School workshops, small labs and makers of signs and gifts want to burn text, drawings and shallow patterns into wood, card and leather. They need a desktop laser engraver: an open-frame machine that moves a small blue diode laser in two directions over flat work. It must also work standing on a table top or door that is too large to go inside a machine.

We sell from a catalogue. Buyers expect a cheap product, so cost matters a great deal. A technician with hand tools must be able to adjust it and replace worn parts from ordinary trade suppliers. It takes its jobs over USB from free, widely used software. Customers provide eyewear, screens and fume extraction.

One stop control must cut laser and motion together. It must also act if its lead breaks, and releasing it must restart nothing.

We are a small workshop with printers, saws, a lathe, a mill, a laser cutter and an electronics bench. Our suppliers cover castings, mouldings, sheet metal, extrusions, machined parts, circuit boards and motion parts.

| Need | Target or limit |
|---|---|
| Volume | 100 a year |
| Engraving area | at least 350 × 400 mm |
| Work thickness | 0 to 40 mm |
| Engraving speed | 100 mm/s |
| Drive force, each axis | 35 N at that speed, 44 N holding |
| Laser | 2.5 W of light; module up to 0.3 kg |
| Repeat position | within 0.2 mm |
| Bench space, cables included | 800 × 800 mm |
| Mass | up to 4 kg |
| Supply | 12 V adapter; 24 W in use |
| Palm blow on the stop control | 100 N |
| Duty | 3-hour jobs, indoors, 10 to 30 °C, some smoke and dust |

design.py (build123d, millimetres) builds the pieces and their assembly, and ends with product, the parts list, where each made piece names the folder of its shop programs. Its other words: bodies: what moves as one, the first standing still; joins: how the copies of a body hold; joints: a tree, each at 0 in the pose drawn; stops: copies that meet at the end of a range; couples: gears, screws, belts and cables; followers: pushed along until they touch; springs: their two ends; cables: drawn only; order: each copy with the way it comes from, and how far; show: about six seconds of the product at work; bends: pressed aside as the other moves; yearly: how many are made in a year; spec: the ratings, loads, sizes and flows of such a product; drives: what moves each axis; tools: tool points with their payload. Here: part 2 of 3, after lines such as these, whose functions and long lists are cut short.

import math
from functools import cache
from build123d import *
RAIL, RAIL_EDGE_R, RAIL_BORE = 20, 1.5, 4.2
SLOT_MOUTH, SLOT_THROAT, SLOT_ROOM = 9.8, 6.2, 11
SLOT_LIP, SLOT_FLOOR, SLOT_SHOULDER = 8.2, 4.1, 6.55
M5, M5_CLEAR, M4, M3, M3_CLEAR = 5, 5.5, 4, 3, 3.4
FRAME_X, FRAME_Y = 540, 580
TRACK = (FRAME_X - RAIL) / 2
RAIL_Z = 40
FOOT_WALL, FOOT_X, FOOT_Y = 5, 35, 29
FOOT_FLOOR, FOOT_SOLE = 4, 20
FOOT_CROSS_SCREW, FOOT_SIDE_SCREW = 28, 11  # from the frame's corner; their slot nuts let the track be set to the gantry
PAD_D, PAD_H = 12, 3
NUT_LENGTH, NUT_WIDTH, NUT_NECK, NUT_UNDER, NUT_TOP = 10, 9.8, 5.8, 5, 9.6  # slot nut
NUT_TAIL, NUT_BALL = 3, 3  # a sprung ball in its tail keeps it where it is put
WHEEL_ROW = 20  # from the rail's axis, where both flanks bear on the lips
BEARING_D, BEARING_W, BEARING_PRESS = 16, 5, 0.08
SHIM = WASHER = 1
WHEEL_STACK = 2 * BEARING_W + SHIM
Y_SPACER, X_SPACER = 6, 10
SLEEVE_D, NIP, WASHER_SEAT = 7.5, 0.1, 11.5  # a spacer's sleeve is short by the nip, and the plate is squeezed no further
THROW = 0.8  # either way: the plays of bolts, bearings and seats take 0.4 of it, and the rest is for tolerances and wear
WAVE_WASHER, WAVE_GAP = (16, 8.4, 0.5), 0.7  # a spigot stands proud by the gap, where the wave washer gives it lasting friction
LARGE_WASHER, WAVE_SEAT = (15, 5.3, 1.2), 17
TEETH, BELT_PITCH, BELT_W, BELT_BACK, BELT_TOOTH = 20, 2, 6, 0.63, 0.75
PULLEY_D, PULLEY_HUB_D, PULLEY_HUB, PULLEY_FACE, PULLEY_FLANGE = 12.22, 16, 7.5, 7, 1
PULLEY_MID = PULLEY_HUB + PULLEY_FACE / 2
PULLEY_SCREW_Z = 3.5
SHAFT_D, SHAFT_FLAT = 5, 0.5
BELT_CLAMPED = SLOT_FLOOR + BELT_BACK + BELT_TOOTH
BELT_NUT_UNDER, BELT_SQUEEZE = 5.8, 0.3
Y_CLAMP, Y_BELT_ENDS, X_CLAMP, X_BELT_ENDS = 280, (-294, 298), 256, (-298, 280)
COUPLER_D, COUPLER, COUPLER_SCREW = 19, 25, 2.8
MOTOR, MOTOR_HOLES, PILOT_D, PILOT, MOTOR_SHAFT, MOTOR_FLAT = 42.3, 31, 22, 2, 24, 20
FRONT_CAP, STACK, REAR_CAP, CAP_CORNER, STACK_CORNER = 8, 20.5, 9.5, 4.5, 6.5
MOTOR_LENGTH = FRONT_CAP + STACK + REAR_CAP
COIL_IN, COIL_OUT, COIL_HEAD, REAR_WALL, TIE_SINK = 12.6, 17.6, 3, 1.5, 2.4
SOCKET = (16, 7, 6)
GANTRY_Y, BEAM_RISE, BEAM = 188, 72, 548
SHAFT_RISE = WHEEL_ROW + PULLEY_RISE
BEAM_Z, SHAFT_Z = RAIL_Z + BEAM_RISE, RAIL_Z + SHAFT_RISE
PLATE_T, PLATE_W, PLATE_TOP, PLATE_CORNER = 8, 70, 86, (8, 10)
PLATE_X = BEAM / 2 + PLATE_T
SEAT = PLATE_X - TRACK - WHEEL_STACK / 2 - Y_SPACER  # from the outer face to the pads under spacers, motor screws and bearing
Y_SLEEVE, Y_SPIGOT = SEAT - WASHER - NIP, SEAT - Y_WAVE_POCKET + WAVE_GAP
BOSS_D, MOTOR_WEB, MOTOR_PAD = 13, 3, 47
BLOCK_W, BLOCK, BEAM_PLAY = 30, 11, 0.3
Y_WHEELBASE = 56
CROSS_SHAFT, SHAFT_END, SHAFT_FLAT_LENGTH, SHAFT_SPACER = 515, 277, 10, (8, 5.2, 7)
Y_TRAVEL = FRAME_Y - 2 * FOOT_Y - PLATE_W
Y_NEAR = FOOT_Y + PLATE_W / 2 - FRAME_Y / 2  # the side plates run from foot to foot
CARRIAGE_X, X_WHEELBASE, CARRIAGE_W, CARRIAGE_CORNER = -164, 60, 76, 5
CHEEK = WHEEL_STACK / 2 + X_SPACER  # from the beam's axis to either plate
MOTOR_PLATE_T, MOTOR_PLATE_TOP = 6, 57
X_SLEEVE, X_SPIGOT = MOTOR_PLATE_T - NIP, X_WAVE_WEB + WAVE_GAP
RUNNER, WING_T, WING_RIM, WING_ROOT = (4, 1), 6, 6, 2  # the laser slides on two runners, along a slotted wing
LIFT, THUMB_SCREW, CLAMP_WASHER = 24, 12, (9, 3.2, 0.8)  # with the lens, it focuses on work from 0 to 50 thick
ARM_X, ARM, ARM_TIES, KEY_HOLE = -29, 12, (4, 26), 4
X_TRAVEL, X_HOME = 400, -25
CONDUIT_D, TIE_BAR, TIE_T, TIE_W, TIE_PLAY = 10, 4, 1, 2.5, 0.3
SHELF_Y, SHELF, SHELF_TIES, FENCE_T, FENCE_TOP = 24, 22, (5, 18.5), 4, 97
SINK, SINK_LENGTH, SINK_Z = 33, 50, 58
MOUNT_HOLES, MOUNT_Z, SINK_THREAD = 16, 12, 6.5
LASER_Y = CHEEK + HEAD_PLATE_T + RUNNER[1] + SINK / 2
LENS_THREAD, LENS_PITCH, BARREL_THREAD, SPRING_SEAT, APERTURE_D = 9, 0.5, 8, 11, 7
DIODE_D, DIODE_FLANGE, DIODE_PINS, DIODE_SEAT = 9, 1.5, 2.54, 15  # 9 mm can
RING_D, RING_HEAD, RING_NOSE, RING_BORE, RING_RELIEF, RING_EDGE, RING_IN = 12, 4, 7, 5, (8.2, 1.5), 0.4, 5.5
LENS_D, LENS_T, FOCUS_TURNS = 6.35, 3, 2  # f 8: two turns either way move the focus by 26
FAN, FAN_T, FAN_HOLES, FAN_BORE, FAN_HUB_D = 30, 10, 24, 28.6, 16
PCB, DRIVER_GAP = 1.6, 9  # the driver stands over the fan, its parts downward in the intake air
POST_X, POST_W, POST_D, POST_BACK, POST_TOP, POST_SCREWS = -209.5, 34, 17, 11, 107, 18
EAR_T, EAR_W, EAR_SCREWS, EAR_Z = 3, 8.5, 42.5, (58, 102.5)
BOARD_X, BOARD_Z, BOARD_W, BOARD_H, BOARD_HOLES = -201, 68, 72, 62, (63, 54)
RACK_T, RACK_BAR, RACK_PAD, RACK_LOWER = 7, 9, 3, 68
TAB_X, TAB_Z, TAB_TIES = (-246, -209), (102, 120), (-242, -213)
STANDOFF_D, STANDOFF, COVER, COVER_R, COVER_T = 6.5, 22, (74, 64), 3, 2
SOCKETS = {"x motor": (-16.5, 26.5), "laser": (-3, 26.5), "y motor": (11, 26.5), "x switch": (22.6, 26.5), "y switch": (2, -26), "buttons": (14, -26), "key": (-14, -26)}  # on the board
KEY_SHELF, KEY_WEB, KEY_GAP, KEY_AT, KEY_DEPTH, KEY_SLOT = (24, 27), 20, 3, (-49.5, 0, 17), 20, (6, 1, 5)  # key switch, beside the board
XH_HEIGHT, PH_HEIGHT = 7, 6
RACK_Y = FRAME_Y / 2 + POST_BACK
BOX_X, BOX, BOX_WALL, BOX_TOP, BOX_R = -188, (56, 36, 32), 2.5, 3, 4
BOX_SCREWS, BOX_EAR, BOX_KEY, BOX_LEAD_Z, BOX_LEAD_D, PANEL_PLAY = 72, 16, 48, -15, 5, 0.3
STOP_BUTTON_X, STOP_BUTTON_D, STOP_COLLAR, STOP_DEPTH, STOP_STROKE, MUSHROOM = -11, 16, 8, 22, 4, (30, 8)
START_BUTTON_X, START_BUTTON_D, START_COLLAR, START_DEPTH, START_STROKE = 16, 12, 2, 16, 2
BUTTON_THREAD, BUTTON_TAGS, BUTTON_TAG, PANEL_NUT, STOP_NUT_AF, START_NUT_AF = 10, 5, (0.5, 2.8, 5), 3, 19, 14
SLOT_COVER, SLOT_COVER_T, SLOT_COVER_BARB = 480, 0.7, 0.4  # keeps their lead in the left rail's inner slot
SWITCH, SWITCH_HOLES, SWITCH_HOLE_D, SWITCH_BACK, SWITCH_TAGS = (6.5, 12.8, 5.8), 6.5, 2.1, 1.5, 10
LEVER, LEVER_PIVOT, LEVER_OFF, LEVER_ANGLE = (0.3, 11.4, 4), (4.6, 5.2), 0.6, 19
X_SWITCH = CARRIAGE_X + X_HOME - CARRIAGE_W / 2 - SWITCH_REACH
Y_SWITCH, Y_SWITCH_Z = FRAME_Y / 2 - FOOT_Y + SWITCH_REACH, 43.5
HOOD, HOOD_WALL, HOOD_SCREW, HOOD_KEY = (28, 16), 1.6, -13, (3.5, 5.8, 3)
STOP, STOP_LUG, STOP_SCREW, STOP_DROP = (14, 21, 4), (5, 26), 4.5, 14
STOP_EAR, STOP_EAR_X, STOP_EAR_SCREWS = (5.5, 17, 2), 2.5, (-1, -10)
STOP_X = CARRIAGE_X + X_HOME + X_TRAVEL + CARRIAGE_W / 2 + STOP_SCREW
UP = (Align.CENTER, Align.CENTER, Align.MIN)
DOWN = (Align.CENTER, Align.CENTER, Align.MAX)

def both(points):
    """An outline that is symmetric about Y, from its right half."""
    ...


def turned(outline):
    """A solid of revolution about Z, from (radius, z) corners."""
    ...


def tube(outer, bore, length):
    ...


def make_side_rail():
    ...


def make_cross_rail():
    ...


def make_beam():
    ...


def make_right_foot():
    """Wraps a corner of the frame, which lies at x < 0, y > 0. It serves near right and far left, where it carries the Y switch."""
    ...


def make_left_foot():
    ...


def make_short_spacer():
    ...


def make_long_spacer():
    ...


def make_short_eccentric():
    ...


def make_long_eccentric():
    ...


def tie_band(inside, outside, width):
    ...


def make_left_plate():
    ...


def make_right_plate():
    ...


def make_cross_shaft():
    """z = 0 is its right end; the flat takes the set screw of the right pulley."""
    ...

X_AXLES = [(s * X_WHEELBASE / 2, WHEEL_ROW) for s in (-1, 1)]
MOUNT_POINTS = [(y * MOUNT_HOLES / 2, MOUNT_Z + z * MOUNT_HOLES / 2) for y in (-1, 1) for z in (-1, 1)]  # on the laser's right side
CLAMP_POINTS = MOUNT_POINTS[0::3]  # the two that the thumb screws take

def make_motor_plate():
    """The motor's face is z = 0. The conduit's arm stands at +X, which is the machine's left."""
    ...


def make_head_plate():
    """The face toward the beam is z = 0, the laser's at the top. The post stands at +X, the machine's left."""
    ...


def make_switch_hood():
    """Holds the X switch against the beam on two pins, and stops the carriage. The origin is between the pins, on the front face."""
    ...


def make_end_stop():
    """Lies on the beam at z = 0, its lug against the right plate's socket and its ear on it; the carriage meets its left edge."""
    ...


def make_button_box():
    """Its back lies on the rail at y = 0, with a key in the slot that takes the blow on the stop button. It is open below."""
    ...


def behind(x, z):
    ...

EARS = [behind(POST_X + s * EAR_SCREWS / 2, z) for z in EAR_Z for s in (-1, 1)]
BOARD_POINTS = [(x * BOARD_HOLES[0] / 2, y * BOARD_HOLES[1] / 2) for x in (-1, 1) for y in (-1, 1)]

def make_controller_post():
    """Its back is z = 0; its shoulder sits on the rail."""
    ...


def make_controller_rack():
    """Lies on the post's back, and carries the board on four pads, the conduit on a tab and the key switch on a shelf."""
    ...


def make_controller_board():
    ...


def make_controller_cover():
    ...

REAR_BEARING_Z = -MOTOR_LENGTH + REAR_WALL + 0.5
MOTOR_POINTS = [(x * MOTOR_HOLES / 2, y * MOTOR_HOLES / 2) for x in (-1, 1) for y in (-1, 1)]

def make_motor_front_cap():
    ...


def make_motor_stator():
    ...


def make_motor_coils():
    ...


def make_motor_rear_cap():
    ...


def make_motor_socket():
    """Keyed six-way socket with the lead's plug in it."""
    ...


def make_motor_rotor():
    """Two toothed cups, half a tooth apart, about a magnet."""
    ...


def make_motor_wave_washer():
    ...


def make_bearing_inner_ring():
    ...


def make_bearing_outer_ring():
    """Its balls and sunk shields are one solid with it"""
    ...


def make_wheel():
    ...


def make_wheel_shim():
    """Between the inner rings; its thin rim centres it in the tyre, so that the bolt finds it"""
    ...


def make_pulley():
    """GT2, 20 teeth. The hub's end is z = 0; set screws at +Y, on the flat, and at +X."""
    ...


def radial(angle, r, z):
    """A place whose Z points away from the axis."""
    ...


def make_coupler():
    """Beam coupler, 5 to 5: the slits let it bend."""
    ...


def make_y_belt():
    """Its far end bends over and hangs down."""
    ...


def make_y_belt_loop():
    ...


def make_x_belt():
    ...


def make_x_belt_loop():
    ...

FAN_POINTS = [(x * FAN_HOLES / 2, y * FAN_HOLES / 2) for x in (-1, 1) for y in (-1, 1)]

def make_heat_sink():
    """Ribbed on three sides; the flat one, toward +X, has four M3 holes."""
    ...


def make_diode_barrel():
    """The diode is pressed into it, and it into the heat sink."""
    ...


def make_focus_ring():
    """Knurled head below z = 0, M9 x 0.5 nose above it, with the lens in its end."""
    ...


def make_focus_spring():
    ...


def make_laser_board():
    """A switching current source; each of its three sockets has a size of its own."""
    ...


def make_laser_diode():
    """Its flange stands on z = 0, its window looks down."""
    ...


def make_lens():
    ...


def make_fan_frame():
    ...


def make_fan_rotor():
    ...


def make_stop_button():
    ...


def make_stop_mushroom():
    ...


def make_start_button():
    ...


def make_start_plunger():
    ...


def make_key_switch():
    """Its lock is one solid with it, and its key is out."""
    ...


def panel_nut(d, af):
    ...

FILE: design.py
def make_slot_cover():
    """Lies along X in the slot that opens to +Z, its barbs under the lips; the origin is on the rail's axis."""
    leg, t, barb = SLOT_THROAT / 2, SLOT_COVER_T, SLOT_COVER_BARB
    with BuildPart() as cover:
        with BuildSketch(Plane.YZ):
            Polygon(*both([(leg - t, RAIL / 2 - t), (leg - t, SLOT_LIP - 1.5), (leg - t / 2, SLOT_LIP - 1.5), (leg + barb, SLOT_LIP), (leg, SLOT_LIP), (SLOT_MOUTH / 2, RAIL / 2)]), align=None)
        extrude(amount=SLOT_COVER / 2, both=True)
    return cover.part


@cache
def make_switch():
    """It lies on z = 0 with its holes on the Y axis, its lever toward +X and its two tags behind."""
    length, width, thick = SWITCH
    with BuildPart() as switch:
        with Locations((-SWITCH_BACK, 0)):
            Box(length, width, thick, align=(Align.MIN, Align.CENTER, Align.MIN))
        with GridLocations(0, SWITCH_HOLES, 1, 2):
            Hole(SWITCH_HOLE_D / 2)
        with Locations((*LEVER_PIVOT, thick / 2)):
            Cylinder(LEVER_OFF + 0.05, LEVER[2] + 0.1, mode=Mode.SUBTRACT)
        with Locations((-SWITCH_BACK, 0, thick / 2)), GridLocations(0, SWITCH_TAGS, 1, 2):
            Box(3.5, 0.4, 0.9, align=(Align.MAX, Align.CENTER, Align.CENTER))
    return switch.part


@cache
def make_switch_lever():
    with BuildPart() as lever:
        with Locations(Pos(*LEVER_PIVOT, SWITCH[2] / 2) * Rot(0, 0, LEVER_ANGLE)):
            Cylinder(LEVER_OFF, LEVER[2])
            Box(LEVER_OFF, LEVER[0], LEVER[2], align=(Align.MIN, Align.MAX, Align.CENTER))
            with Locations((LEVER_OFF, 0)):
                Box(*LEVER, align=(Align.MIN, Align.MAX, Align.CENTER))
    return lever.part


@cache
def make_cable_tie():
    with BuildPart() as tie:
        add(tie_band(0, TIE_T, TIE_W))
        with Locations(Rot(0, 0, 155) * Pos(CONDUIT_D / 2 + 0.4, 0)):
            Box(3.5, 4, 4.5, align=(Align.MIN, Align.CENTER, Align.CENTER))
    return tie.part


# ================================================================ Bought: fasteners
def shank(d, length):
    return [(0, -length), (0.38 * d, -length), (d / 2, 0.12 * d - length), (d / 2, 0)]


def hex_socket(af, top, depth):
    with BuildPart(mode=Mode.PRIVATE) as socket:
        with BuildSketch(Plane.XY.offset(top)):
            RegularPolygon(af / 2, 6, major_radius=False)
        extrude(amount=-depth)
    return socket.part


def domed(body, head_d, rim, crown_d, height):
    with BuildPart() as screw:
        with BuildSketch(Plane.XZ):
            with BuildLine():
                Polyline((crown_d / 2, height), (0, height), *body, (head_d / 2, 0), (head_d / 2, rim))
                RadiusArc((head_d / 2, rim), (crown_d / 2, height), -0.5 * head_d)
            make_face()
        revolve(axis=Axis.Z)
    return screw.part


@cache
def button_screw(length):
    """ISO 7380, M5."""
    with BuildPart() as screw:
        add(domed(shank(M5, length), 9.5, 0.4, 3.8, 2.75))
        add(hex_socket(3, 2.75, 1.8), mode=Mode.SUBTRACT)
    return screw.part


@cache
def cap_screw(length, d=M3, head_d=5.5, key=2.5):
    """ISO 4762."""
    with BuildPart() as screw:
        add(turned([*shank(d, length), (head_d / 2, 0), (head_d / 2, 0.9 * d), (0.45 * head_d, d), (0, d)]))
        add(hex_socket(key, d, 0.55 * d), mode=Mode.SUBTRACT)
    return screw.part


@cache
def make_thumb_screw():
    """DIN 464, M3."""
    with BuildPart() as screw:
        add(turned([*shank(M3, THUMB_SCREW), (3, 0), (3, 5), (6, 5), (6, 7.5), (0, 7.5)]))
        with PolarLocations(6, 30):
            Box(0.5, 0.5, 7.5, rotation=(0, 0, 45), align=UP, mode=Mode.SUBTRACT)
    return screw.part


@cache
def pan_screw(length, d=M3, head_d=5.6, height=2.4):
    """ISO 7045; with a point where it forms its own thread."""
    body = shank(d, length) if d == M3 else [(0, -length), (0.1 * d, -length), (d / 2, 0.8 * d - length), (d / 2, 0)]
    with BuildPart() as screw:
        add(domed(body, head_d, 0.45 * height, 0.57 * head_d, height))
        with Locations((0, 0, height)), PolarLocations(0, 2, 0, 180):
            Box(0.52 * head_d, 0.12 * head_d, 0.55 * height, align=DOWN, mode=Mode.SUBTRACT)
    return screw.part


@cache
def set_screw(length):
    """ISO 4026, M3."""
    with BuildPart() as screw:
        add(turned([*shank(M3, length), (0, 0)]))
        add(hex_socket(1.5, 0, 1.6), mode=Mode.SUBTRACT)
    return screw.part


@cache
def make_lock_nut():
    """ISO 7040, M5."""
    with BuildPart() as nut:
        add(turned([(2.5, 0), (4, 0), (4.7, 0.5), (4.7, 4.2), (4, 4.7), (3.75, 4.7), (3.75, 5.6), (3.2, 6.2), (2.5, 6.2)]))
        add(hex_socket(8, 6.2, 6.2), mode=Mode.INTERSECT)
    return nut.part


@cache
def slot_nut(thread):
    """Slides along X in the slot that opens to +Z, its sprung ball on the slot's floor; the origin is on the rail's axis."""
    slope = SLOT_SHOULDER - NUT_UNDER
    with BuildPart() as nut:
        with BuildSketch(Plane.YZ.offset(NUT_LENGTH / 2)):
            Polygon(*both([(NUT_WIDTH / 2 - slope, NUT_UNDER), (NUT_WIDTH / 2, SLOT_SHOULDER), (NUT_WIDTH / 2, SLOT_LIP), (NUT_NECK / 2, SLOT_LIP), (NUT_NECK / 2, NUT_TOP)]), align=None)
        extrude(amount=-NUT_LENGTH - NUT_TAIL)
        with Locations((NUT_BALL / 2 + 1 - NUT_LENGTH / 2 - NUT_TAIL, 0, SLOT_FLOOR + NUT_BALL / 2)):
            Sphere(NUT_BALL / 2)
        Hole(thread / 2, RAIL)
    return nut.part


@cache
def make_belt_nut():
    """Hammer nut: it drops through the slot's mouth onto the laid belt, and a quarter turn to the right brings it under the lips. The origin is on the rail's axis."""
    slope = SLOT_SHOULDER - BELT_NUT_UNDER
    half = [(NUT_WIDTH / 2 - slope, BELT_NUT_UNDER), (NUT_WIDTH / 2, SLOT_SHOULDER), (NUT_WIDTH / 2, SLOT_LIP), (NUT_NECK / 2, SLOT_LIP), (NUT_NECK / 2, NUT_TOP)]
    with BuildPart() as nut:
        add(turned([(0, BELT_NUT_UNDER), *half, (0, NUT_TOP)]))
        for s in (-1, 1):  # two square corners end the turn
            with BuildSketch(Plane.YZ):
                Polygon((0, BELT_NUT_UNDER), *[(s * y, z) for y, z in half], (0, NUT_TOP), align=None)
            extrude(amount=NUT_NECK / 2, dir=(-s, 0, 0))
        Box(NUT_NECK, RAIL, 2 * RAIL, mode=Mode.INTERSECT)
        Hole(M4 / 2, RAIL)
    return nut.part


@cache
def make_rubber_pad():
    return turned([(0, -PAD_H), (PAD_D / 2 - 1, -PAD_H), (PAD_D / 2, 0), (0, 0)])


# ================================================================ Where things stand
X, Y, Z = Vector(1, 0, 0), Vector(0, 1, 0), Vector(0, 0, 1)


def at(origin, z_dir, x_dir):
    return Plane(origin, x_dir=x_dir, z_dir=z_dir).location


def point(place, *p):
    return [round(v, 3) for v in (place * Pos(*p or (0, 0, 0))).position]


def way(place, *d):
    return [round(a - b, 3) for a, b in zip(point(place, *d or (0, 0, 1)), point(place))]


FLIP = Rot(180, 0, 0)
CORNERS = [(1, -1), (-1, 1), (-1, -1), (1, 1)]  # two right feet, then two left
FEET = [Pos(sx * FRAME_X / 2, sy * FRAME_Y / 2) * Rot(0, 0, 90 + 90 * sy) for sx, sy in CORNERS]
PADS = [Pos(sx * (FRAME_X / 2 + FOOT_WALL - FOOT_SOLE / 2), sy * (FRAME_Y / 2 + FOOT_WALL - FOOT_SOLE / 2), PAD_H) for sx, sy in CORNERS]
END_SCREWS = [at((sx * TRACK, sy * (FRAME_Y / 2 + FOOT_WALL), RAIL_Z), sy * Y, X) for sx, sy in CORNERS]
CROSS_NUTS = [at((sx * (FRAME_X / 2 - FOOT_CROSS_SCREW), sy * (FRAME_Y - RAIL) / 2, RAIL_Z), sy * Y, sx * X) for sx, sy in CORNERS]
SIDE_NUTS = [at((sx * TRACK, sy * (FRAME_Y / 2 - FOOT_SIDE_SCREW), RAIL_Z), sx * X, sy * Y) for sx, sy in CORNERS]
POST_NUTS = [at((POST_X + s * POST_SCREWS / 2, (FRAME_Y - RAIL) / 2, RAIL_Z), Y, -X) for s in (1, -1)]
BOX_NUTS = [at((BOX_X + s * BOX_SCREWS / 2, (RAIL - FRAME_Y) / 2, RAIL_Z), -Y, -X) for s in (1, -1)]
BELT_NUTS = [at((sx * TRACK, sy * Y_CLAMP, RAIL_Z), Z, sy * Y) for sx, sy in CORNERS] + [at((s * X_CLAMP, GANTRY_Y, BEAM_Z), Z, s * X) for s in (-1, 1)]
BEAM_NUTS = [at((X_SWITCH + HOOD_SCREW, GANTRY_Y, BEAM_Z), -Y, -X), at((STOP_X, GANTRY_Y, BEAM_Z), -Y, X)]  # switch hood, end stop

LEFT_PLATE, RIGHT_PLATE = at((-PLATE_X, GANTRY_Y, RAIL_Z), X, Y), at((PLATE_X, GANTRY_Y, RAIL_Z), -X, -Y)
MOTOR_PLATE = at((CARRIAGE_X, GANTRY_Y - CHEEK - MOTOR_PLATE_T, BEAM_Z), Y, -X)
HEAD_PLATE = at((CARRIAGE_X, GANTRY_Y + CHEEK, BEAM_Z), Y, -X)
CONTROLLER = at((BOARD_X, RACK_Y, BOARD_Z), Y, -X)
BOARD = CONTROLLER * Pos(0, 0, RACK_T + RACK_PAD)
KEY_SWITCH = Pos(*point(CONTROLLER, *KEY_AT))
LASER = Pos(CARRIAGE_X, GANTRY_Y + LASER_Y, SINK_Z)
FAN_AT = LASER * Pos(0, 0, SINK_LENGTH)
DRIVER = FAN_AT * Pos(0, 0, FAN_T + DRIVER_GAP)
CLAMPS = [LASER * at((SINK / 2 + WING_T, y, z), X, Y) for y, z in CLAMP_POINTS]
BOX_AT = Pos(BOX_X, -FRAME_Y / 2, RAIL_Z)
STOP_BUTTON, START_BUTTON = [BOX_AT * Pos(x, -BOX[1] / 2, RAIL / 2) for x in (STOP_BUTTON_X, START_BUTTON_X)]
END_STOP = BEAM_NUTS[1] * Pos(0, 0, RAIL / 2)
HOOD_AT = at((X_SWITCH, GANTRY_Y - RAIL / 2 - SWITCH[2] - HOOD_WALL, BEAM_Z), Y, X)
SWITCHES = [HOOD_AT * Pos(0, 0, HOOD_WALL), at((-FRAME_X / 2 - FOOT_WALL - SWITCH[2], Y_SWITCH, Y_SWITCH_Z), X, -Y)]

# Wheels 1 to 3 run on the left rail, 4 to 6 on the right, 7 to 9 on the beam; every third is the lower one. Z points from the bolt's head to its nut.
Y_AXLES = [(-Y_WHEELBASE / 2, WHEEL_ROW), (Y_WHEELBASE / 2, WHEEL_ROW), (THROW, -WHEEL_ROW)]
WHEELS = [plate * Pos(x, y, PLATE_X - TRACK) for plate in (LEFT_PLATE, RIGHT_PLATE) for x, y in Y_AXLES]
WHEELS += [HEAD_PLATE * Pos(x, y, -CHEEK) for x, y in X_AXLES] + [HEAD_PLATE * Pos(THROW, -WHEEL_ROW, -CHEEK) * FLIP]
UPPER_Y_WHEELS, LOWER_Y_WHEELS, UPPER_X_WHEELS, LOWER_X_WHEEL = WHEELS[0:2] + WHEELS[3:5], WHEELS[2:6:3], WHEELS[6:8], WHEELS[8]
WHEEL_BEARINGS = [w * Pos(0, 0, z) for w in WHEELS for z in (-WHEEL_STACK / 2, SHIM / 2)]
SHAFT_BEARING = RIGHT_PLATE * Pos(0, SHAFT_RISE, SEAT - BEARING_W)
# The shoulders of spacers and eccentrics, with Z toward the wheel; on the carriage, the heads' side comes first
Y_SHOULDER, X_SHOULDERS = Pos(0, 0, -WHEEL_STACK / 2 - Y_SPACER), [side * Pos(0, 0, -CHEEK) for side in (Pos(), FLIP)]
SHORT_SPACERS, LONG_SPACERS = [w * Y_SHOULDER for w in UPPER_Y_WHEELS], [w * side for side in X_SHOULDERS for w in UPPER_X_WHEELS]
ECCENTRICS = [p * Pos(-THROW, 0) * Rot(0, 0, -90) for p in [w * Y_SHOULDER for w in LOWER_Y_WHEELS] + [LOWER_X_WHEEL * side for side in X_SHOULDERS]]
# Where the washers lie, with Z away from the wheel
WASHER_SEATS = [p * FLIP * Pos(0, 0, sleeve + NIP) for spacers, sleeve in ((SHORT_SPACERS, Y_SLEEVE), (LONG_SPACERS, X_SLEEVE)) for p in spacers]
SPIGOT_ENDS = [p * FLIP * Pos(0, 0, spigot) for p, spigot in zip(ECCENTRICS, (Y_SPIGOT, Y_SPIGOT, X_SPIGOT, X_SPIGOT))]
LARGE_WASHERS = [p * Pos(0, -THROW) for p in SPIGOT_ENDS]
ON_WASHERS, ON_LARGE_WASHERS = [p * Pos(0, 0, WASHER) for p in WASHER_SEATS], [p * Pos(0, 0, LARGE_WASHER[2]) for p in LARGE_WASHERS]
GANTRY_AXLES = [*ON_WASHERS[0:2], ON_LARGE_WASHERS[0], *ON_WASHERS[2:4], ON_LARGE_WASHERS[1]]
NUT_SEATS = [*[w * Pos(0, 0, WHEEL_STACK / 2) * Rot(0, 0, 90) for w in WHEELS[:6]], *ON_WASHERS[6:], ON_LARGE_WASHERS[3]]

MOTORS = [LEFT_PLATE * Pos(0, SHAFT_RISE, SEAT - MOTOR_WEB), MOTOR_PLATE * Pos(0, SHAFT_RISE)]  # Y, X
MOTOR_BEARINGS = [m * Pos(0, 0, z) for m in MOTORS for z in (-BEARING_W, REAR_BEARING_Z)]
PULLEYS = [at((s * TRACK - PULLEY_MID, GANTRY_Y, SHAFT_Z), X, Y) for s in (-1, 1)] + [at((CARRIAGE_X, GANTRY_Y - PULLEY_MID, BEAM_Z + SHAFT_RISE), Y, -X)]
# Beyond the right pulley a spacer keeps the shaft's bearing in its seat. All set screws go in with thread locker.
COUPLER_AT, SHAFT_SPACER_AT = [p * Pos(0, 0, PULLEY_HUB + PULLEY_FACE + PULLEY_FLANGE) for p in PULLEYS[:2]]
PULLEY_SCREWS = [p * radial(a, SHAFT_D / 2 - flat + 5, PULLEY_SCREW_Z) for p in PULLEYS for a, flat in ((90, SHAFT_FLAT), (0, 0))]
COUPLER_SCREWS = [COUPLER_AT * radial(90, SHAFT_D / 2 - flat + 6, z) for z, flat in ((COUPLER_SCREW, SHAFT_FLAT), (COUPLER - COUPLER_SCREW, 0))]
TIES = [*[CONTROLLER * Pos(*behind(x, TAB_Z[1] - CONDUIT_D / 2), TIE_BAR + CONDUIT_D / 2) * Rot(90, -90, 0) for x in TAB_TIES],
        *[LEFT_PLATE * Pos(SHELF_Y, PLATE_TOP + CONDUIT_D / 2, z) for z in SHELF_TIES],
        *[MOTOR_PLATE * Pos(-ARM_X, MOTOR_PLATE_TOP + CONDUIT_D / 2, MOTOR_PLATE_T + z) * Rot(0, 180, 0) for z in ARM_TIES]]

if __name__ == "__main__":
    assembly = Compound(children=[
        *[at((s * TRACK, 0, RAIL_Z), Y, X) * make_side_rail() for s in (-1, 1)],  # Side rail
        *[at((0, s * (FRAME_Y - RAIL) / 2, RAIL_Z), X, Y) * make_cross_rail() for s in (-1, 1)],  # Cross rail
        *[p * make_right_foot() for p in FEET[:2]],  # Right foot
        *[p * make_left_foot() for p in FEET[2:]],  # Left foot
        *[p * make_rubber_pad() for p in PADS],  # Rubber pad
        *[p * button_screw(16) for p in END_SCREWS + [n * Pos(0, 0, RAIL / 2 + POST_BACK) for n in POST_NUTS]],  # Screw M5x16
        *[p * Pos(0, 0, RAIL / 2 + FOOT_WALL) * button_screw(10) for p in CROSS_NUTS + SIDE_NUTS + BOX_NUTS],  # Screw M5x10
        *[p * slot_nut(M5) for p in CROSS_NUTS + SIDE_NUTS + POST_NUTS + BOX_NUTS],  # Slot nut M5
        *[p * slot_nut(M3) for p in BEAM_NUTS],  # Slot nut M3
        *[p * make_belt_nut() for p in BELT_NUTS],  # Belt nut
        *[p * Pos(0, 0, BELT_CLAMPED - BELT_SQUEEZE + 6) * cap_screw(6, M4, 7, 3) for p in BELT_NUTS],  # Belt screw
        *[at((s * TRACK, 0, RAIL_Z), X, Y) * make_y_belt() for s in (-1, 1)],  # Y belt
        *[p * Pos(0, 0, PULLEY_MID) * make_y_belt_loop() for p in PULLEYS[:2]],  # Y belt loop
        at((0, GANTRY_Y, BEAM_Z), -Y, X) * make_x_belt(),  # X belt-1
        PULLEYS[2] * Pos(0, 0, PULLEY_MID) * make_x_belt_loop(),  # X belt loop-1
        at((0, GANTRY_Y, BEAM_Z), X, Y) * make_beam(),  # Beam-1
        LEFT_PLATE * make_left_plate(),  # Left plate-1
        RIGHT_PLATE * make_right_plate(),  # Right plate-1
        *[p * Pos(0, BEAM_RISE) * FLIP * button_screw(20) for p in (LEFT_PLATE, RIGHT_PLATE)],  # Beam screw
        at((SHAFT_END, GANTRY_Y, SHAFT_Z), X, Y) * make_cross_shaft(),  # Cross shaft-1
        COUPLER_AT * make_coupler(),  # Coupler-1
        *[p * set_screw(6) for p in COUPLER_SCREWS],  # Coupler screw
        *[p * make_pulley() for p in PULLEYS],  # Pulley
        *[p * set_screw(5) for p in PULLEY_SCREWS],  # Pulley screw
        *[w * make_wheel() for w in WHEELS],  # Wheel
        *[p * make_bearing_inner_ring() for p in WHEEL_BEARINGS],  # Wheel inner ring
        *[p * make_bearing_outer_ring() for p in WHEEL_BEARINGS],  # Wheel outer ring
        *[w * make_wheel_shim() for w in WHEELS],  # Wheel shim
        SHAFT_BEARING * make_bearing_inner_ring(),  # Bearing inner ring-1
        SHAFT_BEARING * make_bearing_outer_ring(),  # Bearing outer ring-1
        SHAFT_SPACER_AT * tube(*SHAFT_SPACER),  # Shaft spacer-1
        *[p * make_short_spacer() for p in SHORT_SPACERS],  # Short spacer
        *[p * make_long_spacer() for p in LONG_SPACERS],  # Long spacer
        *[p * make_short_eccentric() for p in ECCENTRICS[:2]],  # Short eccentric
        *[p * make_long_eccentric() for p in ECCENTRICS[2:]],  # Long eccentric
        *[p * tube(10, 5.3, WASHER) for p in WASHER_SEATS],  # Washer
        *[p * Pos(0, 0, -WAVE_GAP) * tube(*WAVE_WASHER) for p in SPIGOT_ENDS],  # Wave washer
        *[p * tube(*LARGE_WASHER) for p in LARGE_WASHERS],  # Large washer
        *[p * button_screw(35) for p in GANTRY_AXLES],  # Gantry axle
        *[p * button_screw(55) for p in ON_WASHERS[4:6]],  # Carriage axle
        ON_LARGE_WASHERS[2] * button_screw(50),  # Lower axle-1
        *[p * make_lock_nut() for p in NUT_SEATS],  # Lock nut
        *[m * make_motor_front_cap() for m in MOTORS],  # Motor front cap
        *[m * make_motor_stator() for m in MOTORS],  # Motor stator
        *[m * make_motor_coils() for m in MOTORS],  # Motor coils
        *[m * make_motor_rear_cap() for m in MOTORS],  # Motor rear cap
        *[m * make_motor_socket() for m in MOTORS],  # Motor socket
        *[m * make_motor_rotor() for m in MOTORS],  # Motor rotor
        *[p * make_bearing_inner_ring() for p in MOTOR_BEARINGS],  # Motor inner ring
        *[p * make_bearing_outer_ring() for p in MOTOR_BEARINGS],  # Motor outer ring
        *[m * Pos(0, 0, REAR_WALL - MOTOR_LENGTH) * make_motor_wave_washer() for m in MOTORS],  # Motor wave washer
        *[m * Pos(x, y, TIE_SINK - MOTOR_LENGTH) * FLIP * pan_screw(30) for m in MOTORS for x, y in MOTOR_POINTS],  # Motor tie screw
        *[MOTORS[0] * Pos(x, y, MOTOR_WEB) * cap_screw(6) for x, y in MOTOR_POINTS],  # Y motor screw
        *[MOTORS[1] * Pos(x, y, MOTOR_PLATE_T) * cap_screw(10) for x, y in MOTOR_POINTS],  # X motor screw
        MOTOR_PLATE * make_motor_plate(),  # Motor plate-1
        HEAD_PLATE * make_head_plate(),  # Head plate-1
        LASER * make_heat_sink(),  # Heat sink-1
        LASER * make_diode_barrel(),  # Diode barrel-1
        LASER * Pos(0, 0, DIODE_SEAT) * make_laser_diode(),  # Laser diode-1
        LASER * Pos(0, 0, RING_IN) * make_focus_spring(),  # Focus spring-1
        LASER * Pos(0, 0, RING_IN - RING_NOSE) * make_focus_ring(),  # Focus ring-1
        LASER * Pos(0, 0, RING_IN - LENS_T) * make_lens(),  # Lens-1
        FAN_AT * make_fan_frame(),  # Fan frame-1
        FAN_AT * make_fan_rotor(),  # Fan rotor-1
        *[FAN_AT * Pos(x, y, FAN_T) * tube(5, 3.2, DRIVER_GAP) for x, y in FAN_POINTS],  # Board spacer
        DRIVER * make_laser_board(),  # Laser board-1
        *[DRIVER * Pos(x, y, PCB) * pan_screw(25) for x, y in FAN_POINTS],  # Fan screw
        *[p * tube(*CLAMP_WASHER) for p in CLAMPS],  # Clamp washer
        *[p * Pos(0, 0, CLAMP_WASHER[2]) * make_thumb_screw() for p in CLAMPS],  # Thumb screw
        *[p * make_switch() for p in SWITCHES],  # Home switch
        *[p * make_switch_lever() for p in SWITCHES],  # Switch lever
        *[SWITCHES[1] * Pos(0, s * SWITCH_HOLES / 2) * FLIP * pan_screw(10, 2, 4, 1.6) for s in (-1, 1)],  # Switch screw
        HOOD_AT * make_switch_hood(),  # Switch hood-1
        END_STOP * make_end_stop(),  # End stop-1
        *[END_STOP * Pos(STOP[0] - STOP_SCREW + STOP_EAR_X, y, (BLOCK_W - RAIL) / 2 + STOP_EAR[2]) * pan_screw(6, 2, 4, 1.6) for y in STOP_EAR_SCREWS],  # Ear screw
        BEAM_NUTS[0] * Pos(0, 0, RAIL / 2 + HOOD_WALL + SWITCH[2]) * pan_screw(12),  # Hood screw-1
        END_STOP * Pos(0, 0, STOP[2]) * pan_screw(8),  # Stop screw-1
        CONTROLLER * make_controller_post(),  # Controller post-1
        CONTROLLER * make_controller_rack(),  # Controller rack-1
        *[CONTROLLER * Pos(x, y, -EAR_T) * FLIP * pan_screw(9.5, 2.9, 5.5, 2.4) for x, y in EARS],  # Rack screw
        BOARD * make_controller_board(),  # Controller board-1
        *[CONTROLLER * Pos(x, y) * FLIP * pan_screw(20) for x, y in BOARD_POINTS],  # Board screw
        *[BOARD * Pos(x, y, PCB) * tube(STANDOFF_D, M3, STANDOFF) for x, y in BOARD_POINTS],  # Standoff
        BOARD * Pos(0, 0, PCB + STANDOFF) * make_controller_cover(),  # Controller cover-1
        *[BOARD * Pos(x, y, PCB + STANDOFF + COVER_T) * pan_screw(8) for x, y in BOARD_POINTS],  # Cover screw
        KEY_SWITCH * make_key_switch(),  # Key switch-1
        KEY_SWITCH * Pos(0, 0, -BOX_TOP) * panel_nut(START_BUTTON_D, START_NUT_AF),  # Key nut-1
        BOX_AT * make_button_box(),  # Button box-1
        STOP_BUTTON * make_stop_button(),  # Stop button-1
        STOP_BUTTON * make_stop_mushroom(),  # Stop mushroom-1
        STOP_BUTTON * Pos(0, 0, -BOX_TOP) * panel_nut(STOP_BUTTON_D, STOP_NUT_AF),  # Stop nut-1
        START_BUTTON * make_start_button(),  # Start button-1
        START_BUTTON * make_start_plunger(),  # Start plunger-1
        START_BUTTON * Pos(0, 0, -BOX_TOP) * panel_nut(START_BUTTON_D, START_NUT_AF),  # Start nut-1
        at((-TRACK, 0, RAIL_Z), X, Y) * make_slot_cover(),  # Slot cover-1
        *[p * make_cable_tie() for p in TIES],  # Cable tie
    ])


# ================================================================ Product
def n(name, *numbers):
    return [f"{name}-{k}" for k in numbers]


def upto(name, last, first=1):
    return n(name, *range(first, last + 1))


def made(folder, material, finish, **more):
    return {"folder": folder, "material": material, "finish": finish, **more}


def bought(name, material, finish, **more):
    return {"bought": name, "material": material, "finish": finish, **more}


def thread(d, pitch, start, end, male=False):
    return {"male": male, "d": d, "pitch": pitch, "from": list(start), "to": list(end)}


def radial_thread(angle, z, r):
    return thread(M3, 0.5, point(radial(angle, SHAFT_D / 2, z)), point(radial(angle, r, z)))


STEPPER = "NEMA 17 stepper motor 42 x 38, 1.8 deg, 1.3 A, 0.4 N m"
Y_BELTING, X_BELTING = "GT2 timing belt 6 mm, open, neoprene", "GT2 timing belt 6 mm, open, polyurethane"
V_WHEEL = "solid V wheel 23.9 x 10.2, assembled with two 625 bearings and centred shim"
LASER_MODULE = "laser module 33 x 33, 445 nm 2.5 W, 12 V 1 A, with focus ring, fan and switching TTL driver"
SWITCH_NAME = "micro switch 13 x 6 with lever, 30 V 1 A"
STOP_NAME, START_NAME = "emergency stop switch 16 mm, latching, twist to release, 1 NC, 30 V 3 A", "push button switch 12 mm, momentary, 1 NO, 30 V 1 A"
PRINTED, ALU = ("PETG", "#232324 plastic"), "aluminium 6063-T6"
BLACK_STEEL, BLACK_ALU = "blackened steel", "#232324 anodised"

PIECES = {
    "Side rail": made("side_rail", ALU, "aluminium"),
    "Cross rail": made("cross_rail", ALU, "aluminium"),
    "Beam": made("beam", ALU, "aluminium"),
    "Right foot": made("right_foot", *PRINTED),
    "Left foot": made("left_foot", *PRINTED),
    "Left plate": made("left_plate", *PRINTED),
    "Right plate": made("right_plate", *PRINTED),
    "Motor plate": made("motor_plate", *PRINTED),
    "Head plate": made("head_plate", *PRINTED),
    "Switch hood": made("switch_hood", *PRINTED),
    "End stop": made("end_stop", *PRINTED),
    "Controller post": made("controller_post", *PRINTED),
    "Controller rack": made("controller_rack", *PRINTED),
    "Controller cover": made("controller_cover", "acrylic", "black plastic"),
    "Controller board": made("controller_board", "FR4", "#561418 plastic"),
    "Button box": made("button_box", *PRINTED),
    "Short spacer": made("short_spacer", "aluminium 6061-T6", BLACK_ALU),
    "Long spacer": made("long_spacer", "aluminium 6061-T6", BLACK_ALU),
    "Short eccentric": made("short_eccentric", "stainless steel 303", "stainless steel"),
    "Long eccentric": made("long_eccentric", "stainless steel 303", "stainless steel"),
    "Cross shaft": made("cross_shaft", "hardened shaft steel", "steel"),
    "Motor front cap": bought(STEPPER, "aluminium", "aluminium", grams=26, threads=[thread(M3, 0.5, (x, y, 0), (x, y, -FRONT_CAP)) for x, y in MOTOR_POINTS]),
    "Motor stator": bought(STEPPER, "steel", "#3c3c3e paint", grams=116),
    "Motor coils": bought(STEPPER, "copper", "copper", grams=40),
    "Motor rear cap": bought(STEPPER, "aluminium", "aluminium", grams=27),

    "Motor socket": bought(STEPPER, "PA6", "white plastic", grams=1),
    "Motor rotor": bought(STEPPER, "steel", "steel", grams=58),
    "Motor inner ring": bought(STEPPER, "steel", "steel", grams=1.5),
    "Motor outer ring": bought(STEPPER, "steel", "steel", grams=3.5),
    "Motor wave washer": bought(STEPPER, "steel", BLACK_STEEL, grams=0.2),
    "Motor tie screw": bought(STEPPER, "steel", "zinc steel", grams=1.7),
    "Pulley": bought("GT2 pulley, 20 teeth, bore 5", "aluminium", "aluminium", grams=5.5, threads=[radial_thread(a, PULLEY_SCREW_Z, PULLEY_HUB_D / 2) for a in (90, 0)]),
    "Coupler": bought("beam coupler 19 x 25, bores 5 and 5", "aluminium", "aluminium", grams=15, threads=[radial_thread(90, z, COUPLER_D / 2) for z in (COUPLER_SCREW, COUPLER - COUPLER_SCREW)]),
    "Y belt": bought(Y_BELTING, "rubber", "#4a4a4c rubber", flexible=True),
    "Y belt loop": bought(Y_BELTING, "rubber", "#4a4a4c rubber", flexible=True),
    "X belt": bought(X_BELTING, "TPU", "#d9d6d0 rubber", flexible=True),
    "X belt loop": bought(X_BELTING, "TPU", "#d9d6d0 rubber", flexible=True),
    "Bearing inner ring": {"bought": "BEARING 625"},
    "Bearing outer ring": {"bought": "BEARING 625", "finish": BLACK_STEEL},
    "Shaft spacer": bought("round spacer 5.2 x 8 x 7", "aluminium", BLACK_ALU),
    "Wheel": bought(V_WHEEL, "acetal (POM)", "black plastic", grams=3),
    "Wheel inner ring": bought(V_WHEEL, "steel", "steel", grams=1.5),
    "Wheel outer ring": bought(V_WHEEL, "steel", BLACK_STEEL, grams=3.5),
    "Wheel shim": bought(V_WHEEL, "steel", "steel", grams=0.6),
    "Heat sink": bought(LASER_MODULE, "aluminium", BLACK_ALU, grams=80, threads=[*(thread(M3, 0.5, (SINK / 2, y, z), (SINK / 2 - SINK_THREAD, y, z)) for y, z in MOUNT_POINTS),
                                                                                 *(thread(M3, 0.5, (x, y, SINK_LENGTH), (x, y, SINK_LENGTH - SINK_THREAD)) for x, y in FAN_POINTS)]),
    "Diode barrel": bought(LASER_MODULE, "brass", "brass", grams=30, threads=[thread(LENS_THREAD, LENS_PITCH, (0, 0, 0), (0, 0, BARREL_THREAD))]),
    "Focus ring": bought(LASER_MODULE, "brass", "brass", grams=5, threads=[thread(LENS_THREAD, LENS_PITCH, (0, 0, RING_RELIEF[1]), (0, 0, RING_NOSE), male=True)]),
    "Focus spring": bought(LASER_MODULE, "stainless steel 304", "stainless steel", grams=0.4),
    "Laser diode": bought(LASER_MODULE, "brass", "gold", grams=1.2),
    "Lens": bought(LASER_MODULE, "glass", "clear", grams=0.2),
    "Fan frame": bought(LASER_MODULE, "PBT-GF30", "black plastic", grams=5.5),
    "Fan rotor": bought(LASER_MODULE, "PBT-GF30", "black plastic", grams=2.5),
    "Board spacer": bought(LASER_MODULE, "PA6", "black plastic", grams=0.1),
    "Laser board": bought(LASER_MODULE, "FR4", "#303032 plastic", grams=6),
    "Fan screw": bought(LASER_MODULE, "steel", "zinc steel", grams=1.5, threads=[thread(M3, 0.5, (0, 0, 0), (0, 0, -25), male=True)]),
    "Thumb screw": bought("knurled thumb screw DIN 464 M3 x 12", "steel", BLACK_STEEL, threads=[thread(M3, 0.5, (0, 0, 0), (0, 0, -THUMB_SCREW), male=True)]),
    "Clamp washer": bought("large washer 3.2 x 9 x 0.8, ISO 7093", "steel", BLACK_STEEL),
    "Stop button": bought(STOP_NAME, "PA6", "#d8b818 plastic", grams=8, threads=[thread(STOP_BUTTON_D, 1, (0, 0, 0), (0, 0, -BUTTON_THREAD), male=True)]),
    "Stop mushroom": bought(STOP_NAME, "PC", "#c0281e plastic", grams=4),
    "Stop nut": bought("panel nut M16 x 1", "brass", "chrome", threads=[thread(STOP_BUTTON_D, 1, (0, 0, 0), (0, 0, -PANEL_NUT))]),
    "Start button": bought(START_NAME, "PA6", "black plastic", grams=3, threads=[thread(START_BUTTON_D, 0.75, (0, 0, 0), (0, 0, -BUTTON_THREAD), male=True)]),
    "Start plunger": bought(START_NAME, "PC", "#2c8040 plastic", grams=0.4),
    "Start nut": bought("panel nut M12 x 0.75", "brass", "chrome", threads=[thread(START_BUTTON_D, 0.75, (0, 0, 0), (0, 0, -PANEL_NUT))]),
    "Key switch": bought("key switch 12 mm, 2 positions, key out when off, 1 NO, 30 V 1 A", "brass", "chrome", grams=14, threads=[thread(START_BUTTON_D, 0.75, (0, 0, 0), (0, 0, -BUTTON_THREAD), male=True)]),
    "Key nut": bought("panel nut M12 x 0.75", "brass", "chrome", threads=[thread(START_BUTTON_D, 0.75, (0, 0, 0), (0, 0, -PANEL_NUT))]),
    "Slot cover": bought("slot cover strip for 20 x 20 rail", "PP", "#b8b8ba plastic", flexible=True),
    "Home switch": bought(SWITCH_NAME, "PBT-GF30", "black plastic", grams=0.6),
    "Switch lever": bought(SWITCH_NAME, "stainless steel 304", "stainless steel"),
    "Cable tie": bought("cable tie 2.5 x 100", "PA6", "#6a6a6c plastic", flexible=True),
    "Standoff": bought("round standoff M3 x 22, tapped through", "aluminium", "aluminium", threads=[thread(M3, 0.5, (0, 0, 0), (0, 0, STANDOFF))]),
    "Slot nut M5": bought("slot nut M5 with sprung ball, for 20 x 20 rail", "steel", "zinc steel", threads=[thread(M5, 0.8, (0, 0, NUT_UNDER), (0, 0, NUT_TOP))]),
    "Slot nut M3": bought("slot nut M3 with sprung ball, for 20 x 20 rail", "steel", "zinc steel", threads=[thread(M3, 0.5, (0, 0, NUT_UNDER), (0, 0, NUT_TOP))]),
    "Belt nut": bought("hammer nut M4 for 20 x 20 rail", "steel", "zinc steel", threads=[thread(M4, 0.7, (0, 0, BELT_NUT_UNDER), (0, 0, NUT_TOP))]),
    "Belt screw": {"bought": "ISO4762 M4x6", "finish": "zinc steel"},
    "Rubber pad": {"bought": "FOOT 12x3"},
    "Washer": {"bought": "ISO7089 M5", "finish": BLACK_STEEL},
    "Wave washer": {"bought": "DIN137 M8"},
    "Large washer": bought("large washer 5.3 x 15 x 1.2, ISO 7093", "steel", BLACK_STEEL),
    "Lock nut": {"bought": "ISO7040 M5"},
    **{name: {"bought": f"ISO7380 M5x{length}", "finish": BLACK_STEEL} for name, length in (("Screw M5x10", 10), ("Screw M5x16", 16), ("Beam screw", 20), ("Gantry axle", 35), ("Lower axle", 50), ("Carriage axle", 55))},
    **{name: {"bought": f"ISO4762 M3x{length}"} for name, length in (("Y motor screw", 6), ("X motor screw", 10))},
    **{name: {"bought": f"ISO7045 M3x{length}"} for name, length in (("Cover screw", 8), ("Stop screw", 8), ("Hood screw", 12), ("Board screw", 20))},
    **{name: {"bought": f"ISO4026 M3x{length}", "finish": BLACK_STEEL} for name, length in (("Pulley screw", 5), ("Coupler screw", 6))},
    "Rack screw": {"bought": "TAPPING 2.9x9.5"},
    "Switch screw": {"bought": "TAPPING 2x10"},
    "Ear screw": {"bought": "TAPPING 2x6"},
}


def motor_case(k):
    return [*(f"Motor {part}-{k}" for part in ("front cap", "stator", "coils", "rear cap", "socket", "wave washer")), *n("Motor outer ring", 2 * k - 1, 2 * k), *upto("Motor tie screw", 4 * k, 4 * k - 3)]


def motor_rotor(k):
    return [f"Motor rotor-{k}", *n("Motor inner ring", 2 * k - 1, 2 * k)]


def wheel_hub(*wheels):
    return [copy for k in wheels for copy in (f"Wheel shim-{k}", *n("Wheel inner ring", 2 * k - 1, 2 * k))]


def wheel_tyre(k):
    return [f"Wheel-{k}", *n("Wheel outer ring", 2 * k - 1, 2 * k)]


LASER_CASE = ["Heat sink-1", "Diode barrel-1", "Laser diode-1", "Focus spring-1", "Fan frame-1", "Laser board-1", *upto("Board spacer", 4), *upto("Fan screw", 4)]
BODIES = {
    "frame": ["Side rail-1"],
    "gantry": ["Beam-1", "Left plate-1", "Right plate-1", "Switch hood-1", "Home switch-1", "End stop-1", "X belt-1", "Bearing outer ring-1", *motor_case(1), *upto("Y motor screw", 4),
               *upto("Beam screw", 2), *upto("Y belt loop", 2), *upto("Slot nut M3", 2), *n("Belt nut", 5, 6), *n("Belt screw", 5, 6), "Hood screw-1", "Stop screw-1", *upto("Ear screw", 2),
               *n("Cable tie", 3, 4), *upto("Gantry axle", 6), *upto("Washer", 4), *upto("Wave washer", 2), *upto("Large washer", 2), *upto("Lock nut", 6), *wheel_hub(*range(1, 7)),
               *upto("Short spacer", 4), *upto("Short eccentric", 2)],
    "y shaft": [*motor_rotor(1), *n("Pulley", 1, 2), *upto("Pulley screw", 4), "Coupler-1", *upto("Coupler screw", 2), "Cross shaft-1", "Shaft spacer-1", "Bearing inner ring-1"],
    "carriage": ["Motor plate-1", "Head plate-1", "X belt loop-1", *motor_case(2), *upto("X motor screw", 4), *upto("Carriage axle", 2), "Lower axle-1", *upto("Washer", 8, 5),
                 *n("Wave washer", 3, 4), *n("Large washer", 3, 4), *upto("Lock nut", 9, 7), *wheel_hub(7, 8, 9), *upto("Long spacer", 4), *upto("Long eccentric", 2), *n("Cable tie", 5, 6)],
    "x shaft": [*motor_rotor(2), "Pulley-3", *n("Pulley screw", 5, 6)],
    **{f"wheel {k}": wheel_tyre(k) for k in range(1, 10)},
    "laser": [*LASER_CASE, *upto("Clamp washer", 2), *upto("Thumb screw", 2)],
    "lens": ["Focus ring-1", "Lens-1"],
    "impeller": ["Fan rotor-1"],
    "x lever": ["Switch lever-1"],
    "y lever": ["Switch lever-2"],
    "mushroom": ["Stop mushroom-1"],
    "plunger": ["Start plunger-1"],
}


def joint(name, kind, on, moves, place, axis=(0, 0, 1), **more):
    return {"name": name, "type": kind, "on": on, "moves": moves, "at": point(place), "axis": way(place, *axis), **more}


JOINTS = [
    joint("y", "slide", "frame", "gantry", Pos(0, GANTRY_Y, RAIL_Z), Y, range=[Y_NEAR - GANTRY_Y, Y_NEAR + Y_TRAVEL - GANTRY_Y]),
    joint("x", "slide", "gantry", "carriage", Pos(CARRIAGE_X, GANTRY_Y, BEAM_Z), X, range=[X_HOME, X_HOME + X_TRAVEL]),
    joint("y motor", "hinge", "gantry", "y shaft", MOTORS[0]),
    joint("x motor", "hinge", "carriage", "x shaft", MOTORS[1]),
    *[joint(f"wheel {k}", "hinge", "gantry" if k <= 6 else "carriage", f"wheel {k}", w) for k, w in enumerate(WHEELS, 1)],
    joint("height", "slide", "carriage", "laser", LASER, range=[0, LIFT], holds_by=["Clamp washer-1", "Head plate-1"]),
    # The ring's working range: it goes on in until its head meets the barrel, and unscrews for cleaning
    joint("focus", "screw", "laser", "lens", LASER, pitch=LENS_PITCH, range=[-360 * FOCUS_TURNS, 360 * FOCUS_TURNS], holds_by=["Focus spring-1", "Focus ring-1"]),
    joint("fan", "hinge", "laser", "impeller", FAN_AT),  # runs on its own motor whenever the 12 V is on
    joint("x switch", "hinge", "gantry", "x lever", SWITCHES[0] * Pos(*LEVER_PIVOT, SWITCH[2] / 2), range=[-LEVER_ANGLE, 0]),
    joint("y switch", "hinge", "frame", "y lever", SWITCHES[1] * Pos(*LEVER_PIVOT, SWITCH[2] / 2), range=[-LEVER_ANGLE, 0]),
    joint("stop", "slide", "frame", "mushroom", STOP_BUTTON, range=[-STOP_STROKE, 0], holds_by=["Stop button-1", "Stop mushroom-1"]),
    joint("start", "slide", "frame", "plunger", START_BUTTON, range=[-START_STROKE, 0], holds_by=["Start button-1", "Start plunger-1"]),
]
DEGREES_A_MM = 360 / (TEETH * BELT_PITCH)


# ---- Order of assembly
def put(copies, place, side=(0, 0, 1), travel=40):
    """The copies come from that side of the place."""
    return {"put": [copies] if isinstance(copies, str) else copies, "from": way(place, *side), "travel": travel}


def each(names, places, side=(0, 0, 1), travel=40):
    return [put(name, place, side, travel) for name, place in zip(names, places)]


def group(name, first, *steps):
    return {"group": name, "steps": [{"put": [first] if isinstance(first, str) else first}, *steps]}


HERE, BACK = Pos(), (0, 0, -1)


def wheel(k):
    return wheel_tyre(k) + wheel_hub(k)


def gantry_axles(k, out):
    """Of the left (1) or the right plate (2), whose outer face looks that way."""
    pair = (2 * k - 1, 2 * k)
    return [put([*n("Short spacer", *pair), f"Short eccentric-{k}"], HERE, -out), put(f"Wave washer-{k}", HERE, out), put([*n("Washer", *pair), f"Large washer-{k}"], HERE, out),
            put(upto("Gantry axle", 3 * k, 3 * k - 2), HERE, out)]


def gantry_wheels(*wheels):
    return [step for k in wheels for step in (put(wheel(k), WHEELS[k - 1]), put(f"Lock nut-{k}", WHEELS[k - 1]))]


def belt_clamps(*numbers):
    """The belt is laid first. Its first end is clamped, its tail pulled to about 20 N, and its second end clamped."""
    return [step for k in numbers for step in ({**put(f"Belt nut-{k}", HERE, travel=20), "turn": {"at": point(BELT_NUTS[k - 1]), "axis": [0, 0, 1], "angle": 90}}, put(f"Belt screw-{k}", HERE))]


def motor_group(k, pulley):
    return group(f"motor {k}", motor_case(k) + motor_rotor(k), put(f"Pulley-{pulley}", MOTORS[k - 1]), *each(n("Pulley screw", 2 * pulley - 1, 2 * pulley), PULLEY_SCREWS[2 * pulley - 2:], travel=10))


# The lower axle is tightened with both dots turned sideways, before the laser covers its head; a spanner on either hexagon sets the wheel from then on.
CARRIAGE_GROUP = group(
    "carriage", "Motor plate-1", motor_group(2, 3), put("@motor 2", HERE, -Y), put(upto("X motor screw", 4), HERE, Y),
    put([*n("Long spacer", 1, 2), "Long eccentric-2"], HERE, Y), put(n("Washer", 5, 6), HERE, -Y), put(n("Carriage axle", 1, 2), HERE, -Y, 60), put(wheel(7), HERE, Y), put(wheel(8), HERE, Y),
    group("head", "Head plate-1", put([*n("Long spacer", 3, 4), "Long eccentric-1"], HERE, -Y), put("Wave washer-3", HERE, Y), put("Large washer-3", HERE, Y), put("Lower axle-1", HERE, Y, 60), put(wheel(9), HERE, -Y)),
    put("@head", HERE, Y, 60), put(n("Washer", 7, 8), HERE, Y), put(n("Lock nut", 7, 8), HERE, Y), put("Wave washer-4", HERE, -Y), put("Large washer-4", HERE, -Y), put("Lock nut-9", HERE, -Y))
GANTRY_GROUP = group(
    "gantry", "Beam-1", CARRIAGE_GROUP, put("@carriage", HERE, -X, 170), *each(upto("Slot nut M3", 2), BEAM_NUTS, X, 60),
    group("left side", "Left plate-1", *gantry_axles(1, -X), motor_group(1, 1), put("@motor 1", HERE, -X), put(upto("Y motor screw", 4), HERE, X), put("Coupler-1", HERE, X), put("Coupler screw-1", COUPLER_SCREWS[0], travel=10),
          *gantry_wheels(1, 2, 3)),
    put("@left side", HERE, -X, 60), put("Beam screw-1", HERE, -X),
    group("shaft", "Cross shaft-1", put("Pulley-2", HERE, X), *each(n("Pulley screw", 3, 4), PULLEY_SCREWS[2:], travel=10), put("Shaft spacer-1", HERE, X)), put("@shaft", HERE, X),
    group("right side", "Right plate-1", put(["Bearing inner ring-1", "Bearing outer ring-1"], HERE, -X), *gantry_axles(2, X), *gantry_wheels(4, 5, 6)),
    put("@right side", HERE, X, 60), put("Beam screw-2", HERE, X), put("Coupler screw-2", COUPLER_SCREWS[1], travel=10),
    {"put": ["X belt-1", "X belt loop-1"], "in_place": "threaded"}, *belt_clamps(6, 5),
    group("x switch", "Switch hood-1", put(["Home switch-1", "Switch lever-1"], HERE, Y)), put("@x switch", HERE, -Y), put("End stop-1", HERE, -Y), put(["Hood screw-1", "Stop screw-1", *upto("Ear screw", 2)], HERE, -Y))
BUTTON_GROUP = group(
    "buttons", "Button box-1", put(["Start button-1", "Start plunger-1"], HERE), put("Start nut-1", HERE, BACK), put(["Stop button-1", "Stop mushroom-1"], HERE), put("Stop nut-1", HERE, BACK))
CONTROLLER_GROUP = group(
    "controller", "Controller rack-1", put("Key switch-1", HERE), put("Key nut-1", HERE, BACK), put(upto("Board screw", 4), HERE, -Y), put("Controller board-1", HERE, Y), put(upto("Standoff", 4), HERE, Y),
    put("Controller cover-1", HERE, Y), put(upto("Cover screw", 4), HERE, Y))
ORDER = [
    GANTRY_GROUP, {"put": ["@gantry"]}, put(upto("Side rail", 2), HERE, -Y, 160),
    *each(upto("Slot nut M5", 8, 5), SIDE_NUTS, X),
    group("near rail", "Cross rail-1", *each(n("Slot nut M5", 11, 12), BOX_NUTS, X, 120), *each(n("Slot nut M5", 1, 3), CROSS_NUTS[0::2], X)), put("@near rail", HERE, -Y),
    group("far rail", "Cross rail-2", *each(n("Slot nut M5", 9, 10), POST_NUTS, X, 80), *each(n("Slot nut M5", 2, 4), CROSS_NUTS[1::2], X)), put("@far rail", HERE, Y),
    put([*upto("Right foot", 2), *upto("Left foot", 2)], HERE, BACK, 60), *each(upto("Screw M5x16", 4), END_SCREWS), *each(upto("Screw M5x10", 8), CROSS_NUTS + SIDE_NUTS),
    put(upto("Rubber pad", 4), HERE, BACK),
    *[{"put": [f"Y belt-{k}", f"Y belt loop-{k}"], "in_place": "threaded"} for k in (1, 2)], *belt_clamps(1, 4, 3, 2),
    put(["Home switch-2", "Switch lever-2"], HERE, -X), put(upto("Switch screw", 2), HERE, -X),
    put("Controller post-1", HERE, Y), put(n("Screw M5x16", 5, 6), HERE, Y), CONTROLLER_GROUP, put("@controller", HERE, Y), put(upto("Rack screw", 4), HERE, -Y, 15),
    BUTTON_GROUP, put("@buttons", HERE, -Y), put(n("Screw M5x10", 9, 10), HERE, -Y), put("Slot cover-1", HERE, X, 10),
    put([*LASER_CASE, *BODIES["lens"], *BODIES["impeller"]], HERE, travel=100), put(upto("Clamp washer", 2), HERE, X), put(upto("Thumb screw", 2), HERE, X),
    {"put": upto("Cable tie", 6), "in_place": "tied"},
]

# ---- Cables
WIRE, XH_PITCH, PH_PITCH = 1.2, 2.5, 2
RED, BLACK, YELLOW, WHITE, GREEN, BLUE = "#a81820", "#1c1c1e", "#d0bc68", "#d8d4c8", "#24482c", "#242c50"
STACKED = Vector(0.4, 0.4, 1.1)  # from one wire of a lead to the next, where it runs free
NEXT_PIN = Vector(way(BOARD, 1, 0, 0))  # the controller's sockets count toward the machine's left; each lead lists its wires from pin 1 on


def cable(d, colour, runs, side=0):
    """A smooth way through runs of (body, points, step); a point may carry its own direction as three more numbers. It lies side steps off the runs' middle."""
    stops = [(body, Vector(p[:3]) + step * side, p[3:]) for body, points, step in runs for p in points]
    heading = lambda k: (stops[min(k + 1, len(stops) - 1)][1] - stops[max(k - 1, 0)][1]).normalized()
    return {"d": d, "finish": f"{colour} plastic", "through": [[body, [round(v, 2) for v in p], [round(v, 2) for v in to or heading(k)]] for k, (body, p, to) in enumerate(stops)]}


def lead(colours, *runs):
    """Wires side by side along one way."""
    return [cable(WIRE, colour, runs, k - (len(colours) - 1) / 2) for k, colour in enumerate(colours)]


# Each conduit hangs in a loop that is longer than its axis' whole travel asks.
TIED = [point(t) for t in TIES]
FIRST_LOOP = [("frame", [(*TIED[1], -1, 0, 0), (*TIED[0], -1, 0, 0), (-274, 312, 112), (-320, 355, 91), (-346, 365, 37), (-332, 318, 10)]),
              ("gantry", [(-362, 255, 16), (-408, 211, 64), (-402, 212, 119), (-340, 215, 138), (*TIED[2], 1, 0, 0)])]
SECOND_LOOP = [("gantry", [(*TIED[2], 1, 0, 0), (*TIED[3], 1, -0.2, 0), (-242, 155, 147), (-226, 115, 103), (-224, 129, 19), (-186, 163, 11)]),
               ("carriage", [(-174, 176, 50), (-200, 168, 76), (-217, 154, 113), (-201, 148, 168), (*TIED[4], 0, 1, 0), (*TIED[5], 0, 1, 0)])]


def inside(loop, lane=0, last=None):
    """The runs of what lies in a conduit, a lane off its middle."""
    return [(body, [(p[0] + lane / 2, p[1] - lane, *p[2:])], STACKED) for body, points in loop for p in points][:last]


def from_socket(name):
    """Out of a socket of the controller, up over the board's edge, and toward the first conduit."""
    (x, y), mouth = SOCKETS[name], TIED[1]
    return [("frame", [(*point(BOARD, x, y, PCB + XH_HEIGHT), 0, 1, 0), (*point(BOARD, x, y + 9, PCB + XH_HEIGHT + 8), 0, 0, 1)], NEXT_PIN * XH_PITCH),
            ("frame", [(mouth[0] + 14, mouth[1] + 6, mouth[2], -0.7, -0.7, 0)], STACKED)]


def into_motor(k, body):
    return body, [(*point(MOTORS[k], MOTOR / 2 + SOCKET[2], 0, -FRONT_CAP - STACK - SOCKET[1] / 2), *way(MOTORS[k], -1, 0, 0))], Z * 1.5 * PH_PITCH


def onto_switch(k, body):
    """One wire to each of its two tags."""
    place, behind_it, middle = SWITCHES[k], -SWITCH_BACK - 3, SWITCH[2] / 2
    inward = way(place, 0, -1, 0)
    return [(body, [(*point(place, behind_it, SWITCH[1] / 2 + 4, middle), *inward)], Vector(way(place, 0, 0, 2))),
            (body, [(*point(place, behind_it, 0, middle), *inward)], Vector(way(place, 0, SWITCH_TAGS, 2)))]
